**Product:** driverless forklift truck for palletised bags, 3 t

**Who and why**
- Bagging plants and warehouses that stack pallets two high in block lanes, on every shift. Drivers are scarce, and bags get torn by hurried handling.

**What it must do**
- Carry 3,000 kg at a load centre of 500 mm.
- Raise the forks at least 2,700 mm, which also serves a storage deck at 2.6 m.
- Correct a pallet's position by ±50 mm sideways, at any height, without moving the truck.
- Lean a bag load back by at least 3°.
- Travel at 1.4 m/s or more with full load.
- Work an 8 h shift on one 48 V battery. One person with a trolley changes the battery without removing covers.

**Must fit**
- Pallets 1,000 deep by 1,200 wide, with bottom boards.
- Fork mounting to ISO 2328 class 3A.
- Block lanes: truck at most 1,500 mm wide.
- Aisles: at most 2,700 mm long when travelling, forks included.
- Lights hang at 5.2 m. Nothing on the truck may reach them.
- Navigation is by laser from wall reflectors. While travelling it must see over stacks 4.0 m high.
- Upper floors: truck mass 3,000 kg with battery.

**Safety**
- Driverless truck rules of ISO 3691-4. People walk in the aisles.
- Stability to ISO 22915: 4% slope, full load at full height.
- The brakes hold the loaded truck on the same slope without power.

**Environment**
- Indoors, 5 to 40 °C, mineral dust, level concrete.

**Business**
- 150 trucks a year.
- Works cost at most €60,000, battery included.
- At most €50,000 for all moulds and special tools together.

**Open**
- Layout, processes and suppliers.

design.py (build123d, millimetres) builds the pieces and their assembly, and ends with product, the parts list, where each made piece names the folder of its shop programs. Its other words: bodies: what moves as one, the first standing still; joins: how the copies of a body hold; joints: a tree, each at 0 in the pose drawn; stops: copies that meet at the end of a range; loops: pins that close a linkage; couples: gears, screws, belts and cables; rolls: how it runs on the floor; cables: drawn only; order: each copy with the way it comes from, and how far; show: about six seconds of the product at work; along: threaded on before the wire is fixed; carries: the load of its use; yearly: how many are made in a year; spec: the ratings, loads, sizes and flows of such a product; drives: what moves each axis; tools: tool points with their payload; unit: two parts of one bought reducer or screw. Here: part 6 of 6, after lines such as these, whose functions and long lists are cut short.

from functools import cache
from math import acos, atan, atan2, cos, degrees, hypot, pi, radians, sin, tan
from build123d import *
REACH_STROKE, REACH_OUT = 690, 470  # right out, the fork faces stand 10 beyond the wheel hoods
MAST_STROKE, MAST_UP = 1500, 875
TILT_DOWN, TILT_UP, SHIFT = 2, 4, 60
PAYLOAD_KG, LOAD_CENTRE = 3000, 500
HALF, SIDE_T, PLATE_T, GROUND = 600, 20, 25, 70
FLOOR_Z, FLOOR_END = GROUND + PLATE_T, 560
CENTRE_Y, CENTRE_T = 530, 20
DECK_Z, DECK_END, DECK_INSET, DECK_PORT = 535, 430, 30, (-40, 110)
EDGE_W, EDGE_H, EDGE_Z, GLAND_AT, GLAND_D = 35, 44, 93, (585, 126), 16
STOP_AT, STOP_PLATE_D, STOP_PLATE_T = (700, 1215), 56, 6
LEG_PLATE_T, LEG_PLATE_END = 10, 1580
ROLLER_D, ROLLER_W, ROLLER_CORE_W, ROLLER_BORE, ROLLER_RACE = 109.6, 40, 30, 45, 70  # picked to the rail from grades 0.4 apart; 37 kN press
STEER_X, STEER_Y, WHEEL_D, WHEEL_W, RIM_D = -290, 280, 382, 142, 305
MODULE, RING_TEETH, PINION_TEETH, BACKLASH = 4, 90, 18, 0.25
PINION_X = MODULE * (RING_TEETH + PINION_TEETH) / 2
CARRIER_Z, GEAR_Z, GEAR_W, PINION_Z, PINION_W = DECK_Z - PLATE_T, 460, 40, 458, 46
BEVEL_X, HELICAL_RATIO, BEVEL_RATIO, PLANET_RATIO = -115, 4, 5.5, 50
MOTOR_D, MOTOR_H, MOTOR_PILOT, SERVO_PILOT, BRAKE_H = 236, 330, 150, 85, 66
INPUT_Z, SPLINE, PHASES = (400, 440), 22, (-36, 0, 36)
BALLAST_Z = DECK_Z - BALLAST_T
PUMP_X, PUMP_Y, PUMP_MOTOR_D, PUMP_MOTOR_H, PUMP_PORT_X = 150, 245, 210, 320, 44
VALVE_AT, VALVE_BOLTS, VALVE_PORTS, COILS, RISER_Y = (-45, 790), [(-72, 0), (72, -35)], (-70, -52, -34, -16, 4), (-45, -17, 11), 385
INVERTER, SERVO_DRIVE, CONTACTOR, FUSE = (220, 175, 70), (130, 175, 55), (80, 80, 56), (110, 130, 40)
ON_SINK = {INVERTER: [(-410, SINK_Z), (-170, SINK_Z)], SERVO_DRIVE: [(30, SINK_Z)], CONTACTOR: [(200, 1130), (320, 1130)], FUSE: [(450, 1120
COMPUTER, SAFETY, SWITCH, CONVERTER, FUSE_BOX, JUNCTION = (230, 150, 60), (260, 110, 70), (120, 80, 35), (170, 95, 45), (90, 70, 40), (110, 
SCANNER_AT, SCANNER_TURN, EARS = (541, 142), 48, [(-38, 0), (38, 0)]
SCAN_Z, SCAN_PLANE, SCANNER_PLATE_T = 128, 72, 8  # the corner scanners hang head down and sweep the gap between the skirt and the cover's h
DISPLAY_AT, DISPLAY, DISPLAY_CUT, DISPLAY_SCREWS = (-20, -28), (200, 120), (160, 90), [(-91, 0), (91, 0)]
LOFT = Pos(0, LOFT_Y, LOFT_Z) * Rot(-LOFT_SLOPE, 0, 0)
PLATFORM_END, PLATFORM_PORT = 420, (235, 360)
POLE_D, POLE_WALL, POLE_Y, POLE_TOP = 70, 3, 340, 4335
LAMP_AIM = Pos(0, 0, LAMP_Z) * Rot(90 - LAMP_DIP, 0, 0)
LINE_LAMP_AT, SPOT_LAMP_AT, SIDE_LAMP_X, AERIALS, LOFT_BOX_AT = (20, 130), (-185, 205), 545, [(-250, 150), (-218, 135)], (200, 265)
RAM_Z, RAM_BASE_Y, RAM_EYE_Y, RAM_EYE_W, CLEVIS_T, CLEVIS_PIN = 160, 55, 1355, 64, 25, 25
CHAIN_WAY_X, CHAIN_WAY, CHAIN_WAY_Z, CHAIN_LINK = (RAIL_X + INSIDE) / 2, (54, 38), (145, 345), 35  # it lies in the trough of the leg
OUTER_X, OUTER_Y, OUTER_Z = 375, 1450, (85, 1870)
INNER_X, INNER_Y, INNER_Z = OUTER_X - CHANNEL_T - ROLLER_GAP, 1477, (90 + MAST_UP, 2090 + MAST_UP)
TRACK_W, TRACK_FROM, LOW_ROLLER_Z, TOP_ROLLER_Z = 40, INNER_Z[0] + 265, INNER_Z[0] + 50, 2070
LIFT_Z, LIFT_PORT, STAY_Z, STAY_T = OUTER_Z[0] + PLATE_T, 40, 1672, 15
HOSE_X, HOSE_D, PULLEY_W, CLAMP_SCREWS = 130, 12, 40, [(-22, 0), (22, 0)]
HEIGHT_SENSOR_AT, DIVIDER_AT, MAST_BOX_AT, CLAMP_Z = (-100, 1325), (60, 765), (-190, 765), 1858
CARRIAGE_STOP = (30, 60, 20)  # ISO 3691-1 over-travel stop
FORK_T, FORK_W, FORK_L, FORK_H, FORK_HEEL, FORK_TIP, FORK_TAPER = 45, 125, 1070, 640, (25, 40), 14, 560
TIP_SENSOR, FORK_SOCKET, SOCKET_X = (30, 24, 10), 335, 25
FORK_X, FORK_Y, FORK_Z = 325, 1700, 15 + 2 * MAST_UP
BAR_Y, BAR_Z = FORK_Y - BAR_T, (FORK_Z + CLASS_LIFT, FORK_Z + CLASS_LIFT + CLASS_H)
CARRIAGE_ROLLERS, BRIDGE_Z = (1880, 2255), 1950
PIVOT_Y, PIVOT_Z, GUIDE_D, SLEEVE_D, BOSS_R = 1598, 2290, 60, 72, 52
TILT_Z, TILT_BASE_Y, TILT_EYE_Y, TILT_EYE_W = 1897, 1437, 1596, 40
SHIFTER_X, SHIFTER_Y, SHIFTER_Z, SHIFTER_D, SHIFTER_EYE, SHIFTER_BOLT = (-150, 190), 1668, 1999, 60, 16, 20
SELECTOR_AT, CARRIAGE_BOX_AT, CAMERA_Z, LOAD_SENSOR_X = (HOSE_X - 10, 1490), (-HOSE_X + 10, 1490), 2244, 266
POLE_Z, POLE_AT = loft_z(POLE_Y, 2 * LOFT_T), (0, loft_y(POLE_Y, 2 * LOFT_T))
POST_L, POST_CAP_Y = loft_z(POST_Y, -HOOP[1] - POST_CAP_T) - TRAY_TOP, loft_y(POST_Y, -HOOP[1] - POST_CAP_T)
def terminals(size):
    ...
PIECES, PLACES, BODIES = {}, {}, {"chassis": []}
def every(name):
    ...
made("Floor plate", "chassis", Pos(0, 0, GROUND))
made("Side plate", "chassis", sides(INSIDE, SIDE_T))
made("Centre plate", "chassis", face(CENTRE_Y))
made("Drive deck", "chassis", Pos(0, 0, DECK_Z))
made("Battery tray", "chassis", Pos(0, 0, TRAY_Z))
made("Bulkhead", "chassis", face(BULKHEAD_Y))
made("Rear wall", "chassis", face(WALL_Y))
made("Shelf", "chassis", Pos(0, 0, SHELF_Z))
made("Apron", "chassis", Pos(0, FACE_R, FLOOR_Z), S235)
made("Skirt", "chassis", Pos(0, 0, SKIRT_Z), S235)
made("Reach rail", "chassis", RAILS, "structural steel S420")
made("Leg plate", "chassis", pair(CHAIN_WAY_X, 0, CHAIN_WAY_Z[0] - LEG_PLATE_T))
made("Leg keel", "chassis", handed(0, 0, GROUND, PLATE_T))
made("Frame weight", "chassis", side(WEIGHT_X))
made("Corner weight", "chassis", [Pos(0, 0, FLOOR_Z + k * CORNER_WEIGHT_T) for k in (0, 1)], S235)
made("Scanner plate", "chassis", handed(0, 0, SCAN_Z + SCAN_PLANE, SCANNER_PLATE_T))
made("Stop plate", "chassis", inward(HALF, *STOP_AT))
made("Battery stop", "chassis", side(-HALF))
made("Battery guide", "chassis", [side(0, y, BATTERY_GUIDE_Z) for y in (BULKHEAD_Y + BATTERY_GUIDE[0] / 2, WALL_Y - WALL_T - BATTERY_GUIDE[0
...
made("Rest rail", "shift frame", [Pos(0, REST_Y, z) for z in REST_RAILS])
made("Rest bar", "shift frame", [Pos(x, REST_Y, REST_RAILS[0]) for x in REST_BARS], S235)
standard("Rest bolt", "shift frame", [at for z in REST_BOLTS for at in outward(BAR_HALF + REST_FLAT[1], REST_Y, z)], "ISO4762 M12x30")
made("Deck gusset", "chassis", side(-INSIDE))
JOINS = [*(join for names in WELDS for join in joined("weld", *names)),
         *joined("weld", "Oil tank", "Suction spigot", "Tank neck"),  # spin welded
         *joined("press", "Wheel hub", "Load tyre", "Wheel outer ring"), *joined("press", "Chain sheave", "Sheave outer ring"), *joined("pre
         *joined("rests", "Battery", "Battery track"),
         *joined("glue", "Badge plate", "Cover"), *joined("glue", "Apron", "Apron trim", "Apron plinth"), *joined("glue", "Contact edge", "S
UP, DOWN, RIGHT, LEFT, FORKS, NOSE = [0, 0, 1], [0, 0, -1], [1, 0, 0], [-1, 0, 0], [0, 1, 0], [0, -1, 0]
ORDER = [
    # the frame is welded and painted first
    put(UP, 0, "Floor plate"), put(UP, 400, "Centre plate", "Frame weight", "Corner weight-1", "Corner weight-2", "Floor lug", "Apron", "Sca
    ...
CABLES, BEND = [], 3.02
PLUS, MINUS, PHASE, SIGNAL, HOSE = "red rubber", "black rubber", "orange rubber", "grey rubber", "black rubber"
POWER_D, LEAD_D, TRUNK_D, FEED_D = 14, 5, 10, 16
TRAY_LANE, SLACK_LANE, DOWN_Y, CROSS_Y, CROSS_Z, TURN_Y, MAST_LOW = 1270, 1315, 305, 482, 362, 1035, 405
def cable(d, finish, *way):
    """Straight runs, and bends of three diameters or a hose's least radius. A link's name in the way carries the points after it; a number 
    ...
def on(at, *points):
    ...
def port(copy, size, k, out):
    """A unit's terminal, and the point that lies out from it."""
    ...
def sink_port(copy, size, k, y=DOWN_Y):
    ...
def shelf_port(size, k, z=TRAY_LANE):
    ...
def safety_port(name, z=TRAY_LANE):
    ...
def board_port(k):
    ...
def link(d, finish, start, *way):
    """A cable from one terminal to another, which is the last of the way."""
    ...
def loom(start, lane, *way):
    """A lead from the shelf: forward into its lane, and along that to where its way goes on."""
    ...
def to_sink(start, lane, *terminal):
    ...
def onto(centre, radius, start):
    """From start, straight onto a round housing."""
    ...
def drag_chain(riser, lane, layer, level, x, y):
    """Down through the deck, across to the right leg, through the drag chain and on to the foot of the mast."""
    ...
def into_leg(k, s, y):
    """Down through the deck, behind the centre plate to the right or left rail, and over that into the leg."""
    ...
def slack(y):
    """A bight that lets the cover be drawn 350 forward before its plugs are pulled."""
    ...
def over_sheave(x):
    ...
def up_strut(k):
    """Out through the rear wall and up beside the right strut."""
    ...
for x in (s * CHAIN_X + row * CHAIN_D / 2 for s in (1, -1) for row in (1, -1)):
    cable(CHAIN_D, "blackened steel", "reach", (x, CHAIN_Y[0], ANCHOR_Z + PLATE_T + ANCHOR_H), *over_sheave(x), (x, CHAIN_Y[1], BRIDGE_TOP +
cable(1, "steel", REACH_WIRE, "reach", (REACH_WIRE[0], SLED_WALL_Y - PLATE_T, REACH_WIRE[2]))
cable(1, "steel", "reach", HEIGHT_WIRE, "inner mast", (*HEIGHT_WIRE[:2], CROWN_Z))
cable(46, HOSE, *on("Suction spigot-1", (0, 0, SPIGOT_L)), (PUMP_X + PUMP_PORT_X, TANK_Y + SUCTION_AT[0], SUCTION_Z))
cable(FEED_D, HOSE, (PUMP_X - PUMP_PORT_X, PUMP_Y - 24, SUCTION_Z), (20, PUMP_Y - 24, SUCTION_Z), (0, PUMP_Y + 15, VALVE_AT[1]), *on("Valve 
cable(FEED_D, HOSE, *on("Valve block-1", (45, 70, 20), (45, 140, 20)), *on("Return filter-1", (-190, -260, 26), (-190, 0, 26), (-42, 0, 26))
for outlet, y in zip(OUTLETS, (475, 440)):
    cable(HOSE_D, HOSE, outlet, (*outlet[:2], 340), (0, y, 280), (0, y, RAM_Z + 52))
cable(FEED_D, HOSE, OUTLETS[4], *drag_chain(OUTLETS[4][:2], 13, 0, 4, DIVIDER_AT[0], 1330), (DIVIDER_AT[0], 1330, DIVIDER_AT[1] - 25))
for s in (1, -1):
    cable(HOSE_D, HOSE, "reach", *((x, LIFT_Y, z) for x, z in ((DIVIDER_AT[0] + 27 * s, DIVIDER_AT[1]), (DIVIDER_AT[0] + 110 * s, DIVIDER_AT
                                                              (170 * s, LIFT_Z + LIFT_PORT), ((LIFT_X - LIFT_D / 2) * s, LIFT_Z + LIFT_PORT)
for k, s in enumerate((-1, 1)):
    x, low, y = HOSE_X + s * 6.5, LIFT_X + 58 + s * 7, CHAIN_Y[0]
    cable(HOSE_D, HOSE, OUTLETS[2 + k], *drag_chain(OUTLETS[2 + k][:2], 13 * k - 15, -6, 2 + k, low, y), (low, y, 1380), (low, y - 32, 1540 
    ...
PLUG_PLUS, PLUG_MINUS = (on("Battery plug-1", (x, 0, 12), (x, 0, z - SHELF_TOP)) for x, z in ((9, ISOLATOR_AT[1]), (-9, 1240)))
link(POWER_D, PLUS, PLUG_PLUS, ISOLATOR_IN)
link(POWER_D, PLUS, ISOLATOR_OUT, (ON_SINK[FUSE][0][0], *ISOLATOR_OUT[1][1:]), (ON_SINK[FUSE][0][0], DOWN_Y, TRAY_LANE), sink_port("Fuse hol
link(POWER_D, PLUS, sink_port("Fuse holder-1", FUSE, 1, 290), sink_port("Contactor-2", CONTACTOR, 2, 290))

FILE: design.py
link(POWER_D, PLUS, sink_port("Contactor-2", CONTACTOR, 1, 290), sink_port("Contactor-1", CONTACTOR, 2, 290))
link(POWER_D, PLUS, sink_port("Contactor-1", CONTACTOR, 1, 275), (0, 275, 1104), sink_port("Inverter-2", INVERTER, 8, 275))
link(POWER_D, MINUS, PLUG_MINUS, (-133, *PLUG_MINUS[1][1:]), (-133, 275, PLUG_MINUS[1][2]), sink_port("Inverter-2", INVERTER, 7, 275))
for finish, k, y in ((PLUS, 8, 255), (MINUS, 7, 238)):
    link(POWER_D, finish, sink_port("Inverter-2", INVERTER, k, y), (ON_SINK[INVERTER][1][0] - 120 + terminals(INVERTER)[k][0], y, 1070), sink_port("Inverter-1", INVERTER, k, y))
for k, x in enumerate(PHASES):
    link(POWER_D, PHASE, sink_port("Inverter-1", INVERTER, 4 + k, 240), on(MOTOR, (x, -MOTOR_D / 2 - 8, MOTOR_H + 14), (x, -MOTOR_D / 2 - 8, MOTOR_H + 120)))
    start = sink_port("Inverter-2", INVERTER, 4 + k, 160 + 22 * k)
    link(POWER_D, PHASE, start, (*start[1][:2], 1125 + 16 * k), on(PUMP, (x, -PUMP_MOTOR_D / 2 - 8, PUMP_MOTOR_H + 14), (x, -PUMP_MOTOR_D / 2 - 8, PUMP_MOTOR_H + 65 + 16 * k)))
link(7, PLUS, sink_port("Contactor-1", CONTACTOR, 1, 260), sink_port("Fuse holder-1", FUSE, 2, 260))
link(7, PLUS, sink_port("Fuse holder-1", FUSE, 3, 270), (400, 270, 1200), sink_port("Steering drive-1", SERVO_DRIVE, 3, 270))
link(7, MINUS, sink_port("Steering drive-1", SERVO_DRIVE, 4, 290), (-60, 290, 975), sink_port("Inverter-2", INVERTER, 7, 290))
link(TRUNK_D, PHASE, sink_port("Steering drive-1", SERVO_DRIVE, 0, 235), (-40, 235, 1000), (STEER_X + PINION_X, 180, 900), on(SERVO, (0, -60, 279), (0, -100, 279)))
link(LEAD_D, PLUS, sink_port("Fuse holder-1", FUSE, 4), (485, DOWN_Y, 1250), (485, 680, 1250), shelf_port(CONVERTER, 2, 1250))
link(LEAD_D, MINUS, PLUG_MINUS, (-300, 540, 1250), (120, 540, 1250), (120, 680, 1250), shelf_port(CONVERTER, 3, 1250))

# ---- Brake, encoders, CAN and 24 V
link(LEAD_D, SIGNAL, sink_port("Inverter-1", INVERTER, 1), (-392, DOWN_Y, 1060), on("Brake-1", (-82.5, 0, 40), (-104, 0, 40)))
link(LEAD_D, SIGNAL, sink_port("Inverter-1", INVERTER, 2), on("Motor encoder-1", (-10, 0, 24), (-10, 0, 100)))
link(LEAD_D, SIGNAL, sink_port("Inverter-2", INVERTER, 2, 250), on(PUMP, (-35, 0, PUMP_MOTOR_H), (-35, 0, PUMP_MOTOR_H + 70)))
for k, end in ((0, shelf_port(COMPUTER, 0)), (1, safety_port("supply")), (2, shelf_port(SWITCH, 0)), (4, board_port(0))):
    loom(shelf_port(FUSE_BOX, k), 15 + k, end)
link(TRUNK_D, SIGNAL, shelf_port(FUSE_BOX, 3, 1300), shelf_port(CONVERTER, 0, 1300))
loom(shelf_port(COMPUTER, 1), 14, shelf_port(SWITCH, 2))
loom(shelf_port(COMPUTER, 2), 13, board_port(1))
to_sink(shelf_port(COMPUTER, 8), 2, "Steering drive-1", SERVO_DRIVE, 1, 320)
to_sink(shelf_port(COMPUTER, 10), 0, "Inverter-2", INVERTER, 0)
to_sink(shelf_port(COMPUTER, 11), 0, "Inverter-1", INVERTER, 0)
link(LEAD_D, SIGNAL, shelf_port(COMPUTER, 9, SLACK_LANE), *slack(514)[1:], (DISPLAY_AT[0], 446, 1262), on("Display-1", (0, 30, -32), (0, 30, -75)))
for k, x in enumerate(COILS):
    loom(board_port(2 + k), 6 + k, (VALVE_AT[0] + x + 8, DOWN_Y + 8, TRAY_LANE), (VALVE_AT[0] + x + 8, DOWN_Y + 8, 990), on("Valve block-1", (x, 110, 40), (x, 145, 40)))
loom(board_port(7), 9, (-125, DOWN_Y + 8, TRAY_LANE), (-115, DOWN_Y + 8, 960), (-130, 372, 900), on("Valve block-1", (-60, 35, 40), (-85, 35, 40)))
loom(board_port(5), 4, (-540, DOWN_Y, TRAY_LANE), (-540, DOWN_Y, 920), on("Horn-1", (0, 0, 38), (0, 0, 70)))
loom(board_port(6), 5, (-552, 285, TRAY_LANE), on("Fan-1", (45, 27, 120), (45, 27, 160)))

# ---- Stop circuit
for k, (hand, s) in enumerate((("right", 1), ("left", -1))):
    to_sink(safety_port(f"contactor {k + 1}"), k, f"Contactor-{k + 1}", CONTACTOR, 0)
    loom(safety_port(f"{hand} stop"), 12, (495 * s, STOP_AT[0], TRAY_LANE), (530 * s, STOP_AT[0], TRAY_LANE), on(f"Stop contacts-{k + 1}", (0, 0, 44), (0, 0, 64)))
    x, y, z = DECK_PORT[0] + 4 * s, DECK_PORT[1], SCAN_Z + SCAN_PLANE - 25
    down = [(x - 10, 215, TRAY_LANE - 15), (x - 10, 215, 1080), (x, y, 900), (x, y, 325), (100 * s - 20, 60, 325), (290 * s, 60, 325), (400 * s, 85, 325)]
    loom(safety_port(f"{hand} scanner"), 7 - k, *down, onto((SCANNER_AT[0] * s, SCANNER_AT[1], z), 28, (400 * s, 85, z))[::-1])
    way = into_leg(k, s, CENTRE_Y + 4)
    loom(safety_port(f"{hand} brake"), 3 + k, *way, (*way[-1][:2], FLOOR_Z + 10), (way[-1][0], LEG_PLATE_END + 30, FLOOR_Z + 10), on(f"Wheel brake-{k + 1}", (-109 * s, 0, 3.5), (-130 * s, 0, 3.5)))
    way = into_leg(2 + k, s, CENTRE_Y + 10)
    loom(safety_port(f"{hand} edge"), 10 + k, *way, (*way[-1][:2], GLAND_AT[1]), (s * CHAIN_WAY_X, *GLAND_AT), [(s * (HALF + 56), GLAND_AT[0], EDGE_Z + EDGE_H / 2), (s * (HALF + 36), *GLAND_AT)])
loom(safety_port("valve supply"), 11, board_port(8))
loom(safety_port("network"), 19, shelf_port(SWITCH, 3))
to_sink(safety_port("steering torque"), 5, "Steering drive-1", SERVO_DRIVE, 2, 320)
to_sink(safety_port("pump torque"), 1, "Inverter-2", INVERTER, 3)
to_sink(safety_port("drive torque"), 3, "Inverter-1", INVERTER, 3)
for name, lane, end in (("drive encoder", 1, on("Motor encoder-1", (10, 0, 24), (10, 0, 60))), ("steering encoder", 8, on(SERVO, (0, 22, 332), (0, 22, 370)))):
    loom(safety_port(name), lane, (*end[1][:2], TRAY_LANE), end)
loom(safety_port("reach encoder"), 9, (42, DOWN_Y, TRAY_LANE), (42, DOWN_Y, 970), (31, RISER_Y, 880), (31, RISER_Y, 265), (25, 555, 265), on("Wire sensor-1", (28, 0, 25), (70, 0, 25)))
PANEL_ENDS = [on(button, (0, 0, -38), (0, 0, -72 if k < 5 else -58)) for k, button in enumerate(BUTTONS)]
for end in PANEL_ENDS:  # the panel's harness, of twin leads
    link(LEAD_D, SIGNAL, safety_port("panel", SLACK_LANE), *slack(520), end)
link(LEAD_D, SIGNAL, shelf_port(CONVERTER, 1, SLACK_LANE), *slack(526), PANEL_ENDS[5])

# ---- Upper frame and lidar
loom(shelf_port(COMPUTER, 3), 11, *up_strut(0), *on(LOFT, (*PLATFORM_PORT, -50), (*PLATFORM_PORT, 76)), port("Junction box-1", JUNCTION, 5, 25))
loom(shelf_port(SWITCH, 1), 18, *up_strut(1), (0, POLE_Y, POLE_Z - 90), *on(HEAD, (0, 0, 30), (0, 90, 30)), on(LIDAR, (0, 62, 22), (0, 90, 22)))
for k, at in enumerate(AERIALS):
    loom(shelf_port(COMPUTER, 4 + k), 10 - k, *up_strut(2 + k), *on(LOFT, (-270 - 8 * k, 340, -25), (-270 - 8 * k, 185 - 60 * k, -25)), on(LOFT, (*at, 0), (*at, -25)))
for k, s in enumerate((1, -1)):
    gate = (PLATFORM_PORT[0] - 8, PLATFORM_PORT[1] + 6 * s)
    link(LEAD_D, MINUS, port("Junction box-1", JUNCTION, 3 - k, 25), *on(LOFT, (*gate, 76), (*gate, -35)), on(HUNG[k] * LAMP_AIM, (0, 0, -24 - 2 * k), (0, 0, -55)))
    link(LEAD_D, MINUS, port("Junction box-1", JUNCTION, 4 * (1 - k), 34), *on(LOFT, (130 + 170 * (1 - k), 350, 14), (330 - 310 * k, 395, 12), (480 * s, 395, 12), (480 * s, 570, 12)),
         on(LOFT, (SIDE_LAMP_X * s, POST_CAP_Y - 68, 12), (SIDE_LAMP_X * s, POST_CAP_Y - 95, 12)))

# ---- Mast and fork carriage
link(TRUNK_D, SIGNAL, shelf_port(COMPUTER, 6, 1282), (-400, 432, 1282), (18, 432, 1255), (18, DOWN_Y, 1255), (18, DOWN_Y, 970), (22, RISER_Y, 880), *drag_chain((22, RISER_Y), -2, 6, 1, -200, 1283), port("Junction box-2", JUNCTION, 7, 34))
link(TRUNK_D, SIGNAL, ["reach", *port("Junction box-2", JUNCTION, 5, 32)], *((x, CHAIN_Y[0], z) for x, z in ((-245, 1000), (-245, 1580), (-HOSE_X, 1760), (-HOSE_X, CLAMP_Z))),
     *over_sheave(-HOSE_X), (-HOSE_X, CHAIN_Y[1], 2150), port("Junction box-3", JUNCTION, 7, 55))
link(TRUNK_D, "yellow rubber", safety_port("mast", 1282), (-170, 445, 1282), (6, 445, 1245), (6, DOWN_Y, 1245), (6, DOWN_Y, 970), (22, RISER_Y - 12, 880),
     *drag_chain((22, RISER_Y - 12), -15, 6, 0, 190, 1280), port("Safety box-1", JUNCTION, 7, 34))
link(LEAD_D, SIGNAL, ["reach", *port("Safety box-1", JUNCTION, 6, 18)], (172, 1294, 690), (-112, 1294, 690), (-112, 1300, 420), on("Wire sensor-2", (0, 12, 50), (0, 12, 150)))
link(LEAD_D, SIGNAL, ["reach", *port("Safety box-1", JUNCTION, 8, 18)], (209, 1300, 450), (150, 1300, 280), onto(on(FORK_SCANNER, (0, 0, 25))[0], 28, (150, 1305, LIFT_Z + 25))[::-1])
start = port("Safety box-1", JUNCTION, 1, 18)
link(LEAD_D, SIGNAL, ["reach", *start], (*start[1][:2], 865), (start[1][0], 1368, 865), (-254, 1368, 865), (-254, CHAIN_Y[0], 1000), (-254, CHAIN_Y[0], 1600), on("Slack switch-1", (0, -14, 15), (0, -100, 15)))
for k, (copy, radius, height) in zip((0, 1, 6, 2, 3, 4, 8), (("Stop box-2", 26, 14), ("Amber lamp-2", 11, 9), ("Amber lamp-4", 11, 9), ("Stop box-1", 26, 14), ("Amber lamp-1", 11, 9), ("Amber lamp-3", 11, 9), ("Beacon base-1", 49, 22))):
    box = "Safety box-1" if copy in every("Stop box") else "Junction box-2"
    start, (centre,) = port(box, JUNCTION, k, 20 if k < 6 else 28), on(copy, (0, 0, height))
    x, y, z = (OUTER_X + 8) * (1 if centre[0] > 0 else -1), 1378 + 5 * (k % 4), 840 + 5 * (k % 4)
    cable(LEAD_D, MINUS, "reach", *start, (*start[1][:2], z), (start[1][0], 1368, z), (x, 1368, z), (x, y, 900), *onto(centre, radius, (x, y, centre[2])))
for k, way in enumerate(([(-135, 1565, 2043), (-135, 1565, TILT_Z), "tilt barrel", (-110, 1500, TILT_Z), (-47.5, 1500, TILT_Z)], [(-140, 1590, 2075), "tilt frame", (-60, SHIFTER_Y, 2060), (-60, SHIFTER_Y, SHIFTER_Z + SHIFTER_D / 2)],
                         [(-130, 1500, 2180), (0, 1480, 2200), "shift frame", (0, 1580, 2210), (0, BAR_Y - 30, 2210)], [(0, 1496, 2055), (SELECTOR_AT[0] - 18, 1496, 2055)])):
    cable(LEAD_D, SIGNAL, "carriage", *port("Junction box-3", JUNCTION, k, 25), *way)
for k, end in ((4, on("Fork-2", (10, FORK_SOCKET, SOCKET_X), (-60, FORK_SOCKET, SOCKET_X))), (5, on("Fork-1", (10, FORK_SOCKET, -SOCKET_X), (-60, FORK_SOCKET, -SOCKET_X))), (9, on("Load sensor-1", (0, 0, 36), (0, 0, 110)))):
    s, z = (1 if end[0][0] > 0 else -1), end[1][2]
    link(LEAD_D, SIGNAL, ["carriage", *port("Junction box-3", JUNCTION, k, 60)], (-30 * s, 1560, z + 30), "shift frame", (60 * s, BAR_Y - 15, z), end)


# ======== Axes
def hinge(name, on, moves, at, axis, **more):
    return {"name": name, "type": "hinge", "on": on, "moves": moves, "at": list(at), "axis": axis, **more}


def slide(name, on, moves, at, axis, low, high):
    return {"name": name, "type": "slide", "on": on, "moves": moves, "at": list(at), "axis": axis, "range": [low, high]}


def idler(body, on, at, axis):
    return hinge(body, on, body, at.position, axis)


REACH, LIFT = (-REACH_OUT, REACH_STROKE - REACH_OUT), (-MAST_UP, MAST_STROKE - MAST_UP)
OVER_TRAVEL = round(INNER_Z[1] - CARRIAGE_STOP[2] - CARRIAGE_ROLLERS[1] - ROLLER_D / 2, 1)  # the carriage meets its stops 10 above full lift
LOAD_AT = [0, FORK_Y + FORK_T + LOAD_CENTRE, FORK_Z + FORK_T]

product = {
    "name": "Driverless reach truck, 3 t",
    "yearly": 150,
    "pieces": PIECES,
    "bodies": BODIES,
    "joins": JOINS,
    "joints": [
        hinge("steering", "chassis", "steering", (STEER_X, STEER_Y, GEAR_Z + GEAR_W / 2), UP, range=[-90, 90]),
        hinge("drive", "steering", "drive wheel", AXLE.position, LEFT),
        slide("reach", "chassis", "reach", (0, RAM_EYE_Y, RAM_Z), FORKS, *REACH),
        slide("mast", "reach", "inner mast", (0, INNER_Y, TOP_ROLLER_Z), UP, *LIFT),
        slide("lift", "inner mast", "carriage", (0, INNER_Y, PIVOT_Z), UP, LIFT[0], OVER_TRAVEL),
        hinge("tilt", "carriage", "tilt frame", (0, PIVOT_Y, PIVOT_Z), RIGHT, range=[-TILT_DOWN, TILT_UP]),  # fully lowered, the blades meet the floor at 1.3 down
        # it shifts fully at any height: lowered, the frame clears each leg by 10, and its lugs pass through the mast blocks' notches
        slide("side shift", "tilt frame", "shift frame", (0, PIVOT_Y, PIVOT_Z), RIGHT, -SHIFT, SHIFT),
        idler("tilt barrel", "carriage", TILT_RAM, RIGHT),
        slide("tilt rod", "tilt barrel", "tilt rod", (0, TILT_EYE_Y, TILT_Z), FORKS, -15, 29),
        idler("bevel shaft", "steering", STEER * Pos(BEVEL_X, 0, INPUT_Z[0]), UP), idler("rotor", "chassis", MOTOR, UP),
        idler("pinion", "chassis", PINION, UP), idler("steering rotor", "chassis", SERVO, UP), idler("pump rotor", "chassis", PUMP, UP),
        idler("castor", "chassis", CASTOR * Pos(0, 0, BALLAST_Z), UP), idler("castor wheel", "castor", PLACES["Castor wheel"][0], LEFT),
        *(idler(body, "chassis", at, LEFT) for body, at in zip(WHEELS, PLACES["Wheel hub"])),
        *(idler(body, "inner mast", at, RIGHT) for body, at in zip([*SHEAVES, "right pulley", "left pulley"], SHEAVE_AT + PLACES["Hose pulley"])),
        *(idler(body, on, at, RIGHT) for body, on, at in zip(ROLLERS, STUB_ON, PLACES["Roller"]))],
    "stops": [
        {"joint": "reach", "at": REACH[0], "between": ["Sled tie-1", "Reach buffer-1"]}, {"joint": "reach", "at": REACH[1], "between": ["Roller-3", "Rail stop-1"]},
        *({"joint": "mast", "at": end, "between": ["Lift rod-1", "Lift barrel-1"]} for end in LIFT),
        {"joint": "lift", "at": OVER_TRAVEL, "between": ["Roller-9", "Carriage stop-1"]},
        *({"joint": "side shift", "at": s * SHIFT, "between": [f"Guide lug-{k}", f"Pivot sleeve-{k}"]} for k, s in ((1, -1), (2, 1)))],
    "loops": [{"between": ["tilt rod", "tilt frame"], "at": [0, TILT_EYE_Y, TILT_Z], "axis": RIGHT}],
    "couples": [
        {"follows": "lift", "drive": "mast", "ratio": 1, "cable": True},
        {"follows": "pinion", "drive": "steering", "ratio": -RING_TEETH / PINION_TEETH, "between": ["Steering pinion-1", "Slewing gear-1"]},
        {"follows": "steering rotor", "drive": "pinion", "ratio": PLANET_RATIO, "between": ["Steering rotor-1", "Steering shaft-1"], "unit": True},
        {"follows": "bevel shaft", "drive": "drive", "ratio": BEVEL_RATIO, "between": ["Bevel shaft-1", "Wheel shaft-1"], "unit": True},
        {"follows": "rotor", "drive": "bevel shaft", "ratio": -HELICAL_RATIO, "between": ["Input pinion-1", "Bevel shaft-1"], "unit": True}],
    "rolls": {"along": FORKS, "wheels": [["drive", "Drive tyre-1"], ["castor wheel", "Castor wheel-1"], ["right wheel", "Load tyre-1"], ["left wheel", "Load tyre-2"]], "driven_by": "drive"},
    "drives": [  # cylinders: rated at 175 bar (43 N m at the pump), peak at the 190 bar of the relief valve, the reach at 100 and 110; their load-holding valves are their brakes
        {"joint": "steering", "by": ["Steering stator-1", "Steering rotor-1"], "rated": 510, "peak": 1200, "speed": 60},
        {"joint": "drive", "by": ["Traction stator-1", "Traction rotor-1"], "rated": 720, "peak": 1900, "speed": 480, "brake": True, "with": "steering"},
        {"joint": "reach", "by": ["Reach barrel-1", "Reach rod-1"], "rated": 12500, "peak": 13800, "speed": 150, "brake": True},
        {"joint": "mast", "by": ["Lift barrel-1", "Lift rod-1"], "rated": 86200, "peak": 93500, "speed": 120, "brake": True},
        {"joint": "tilt", "by": ["Tilt barrel-1", "Tilt rod-1"], "rated": 34500, "peak": 37500, "speed": 3, "brake": True},
        {"joint": "side shift", "by": ["Shift barrel-1", "Shift rod-1"], "rated": 25700, "peak": 27900, "speed": 50, "brake": True},
        {"joint": "pump rotor", "by": ["Pump stator-1", "Pump rotor-1"], "rated": 45, "peak": 90, "speed": 16200}],
    "tools": [{"on": "Fork-1", "at": LOAD_AT, "payload_kg": PAYLOAD_KG}],
    "carries": [{"on": every("Fork"), "newtons": round(9.81 * PAYLOAD_KG)}],
    # 48 V, 355 A fused (160 A driving, 240 A lifting 3 t, 300 A at 175 bar): battery, plug, isolator, fuse, two contactors in series (one for each safety channel), both inverters; 70 mm2 cores.
    #   Inverter 1: traction motor (three phases), its encoder, its 24 V 2 A brake output. Inverter 2: pump motor (three phases), its sensor bearing.
    # 48 V, 50 A: from behind the contactors through a fuse of its own to the steering drive, and one hybrid cable on to the steering motor and its absolute encoder.
    # 48 V, 20 A: fuse holder to the converter, which the key switches. 24 V, 25 A: converter to the fuse box, 4 mm2 cores; on to computer (10 A), safety controller (10 A), valve board (7.5 A), network switch (2 A).
    # Computer, CAN with 24 V: both inverters, steering drive, valve board, display, the boxes on upper frame and mast; two aerials. Network switch: computer, safety controller and lidar.
    # Safety controller, in: corner scanners, contact edge, the body's stop buttons, key and buttons, drive, steering and reach encoders; and by its own yellow trunk and the safety box
    #   the mast's stop buttons, fork-side scanner, height encoder and slack chain switch. It sets the scanners' fields by speed and steering, and allows 0.3 m/s with the load out or high.
    # Safety controller, out: both contactor coils, torque-off of the three drives, both load wheel brakes (2 A each), and two relay contacts in series that feed the valve coils.
    #   A stop takes power from all three drives and all valve coils: the three spring brakes close, the spools centre and the load valves shut, so that lowering ends too.
    # Valve board, 1 A an output, a fuse for each plug: both windings of the three proportional valves, fan and horn; it reads the pressure.
    # Upper box: four blue projectors. Mast box: amber lamps, beacon. Carriage box: selector valve, camera, fork tip and load sensors, tilt and shift sensors.
    "cables": CABLES,
    "order": [step for batch in ORDER for step in batch],
    "show": [
        {"move": {"reach": REACH[1], "side shift": SHIFT}, "seconds": 1},
        {"move": {"mast": 80, "tilt": TILT_UP, "side shift": 0, "pump rotor": 3600}, "seconds": 1},
        {"move": {"reach": REACH[0], "drive": -240}, "seconds": 1.5},
        {"move": {"mast": 200 - MAST_UP, "steering": 60}, "seconds": 1.5},
        {"move": {"mast": LIFT[1], "steering": 0, "pump rotor": 18000}, "seconds": 2},
        {"move": {"reach": 0, "drive": 0, "tilt": 0}, "seconds": 1.5},
        {"move": {"mast": 0}, "seconds": 1}],
    "spec": {"grams": 3000000, "volts": 48, "run_hours": 8},
}
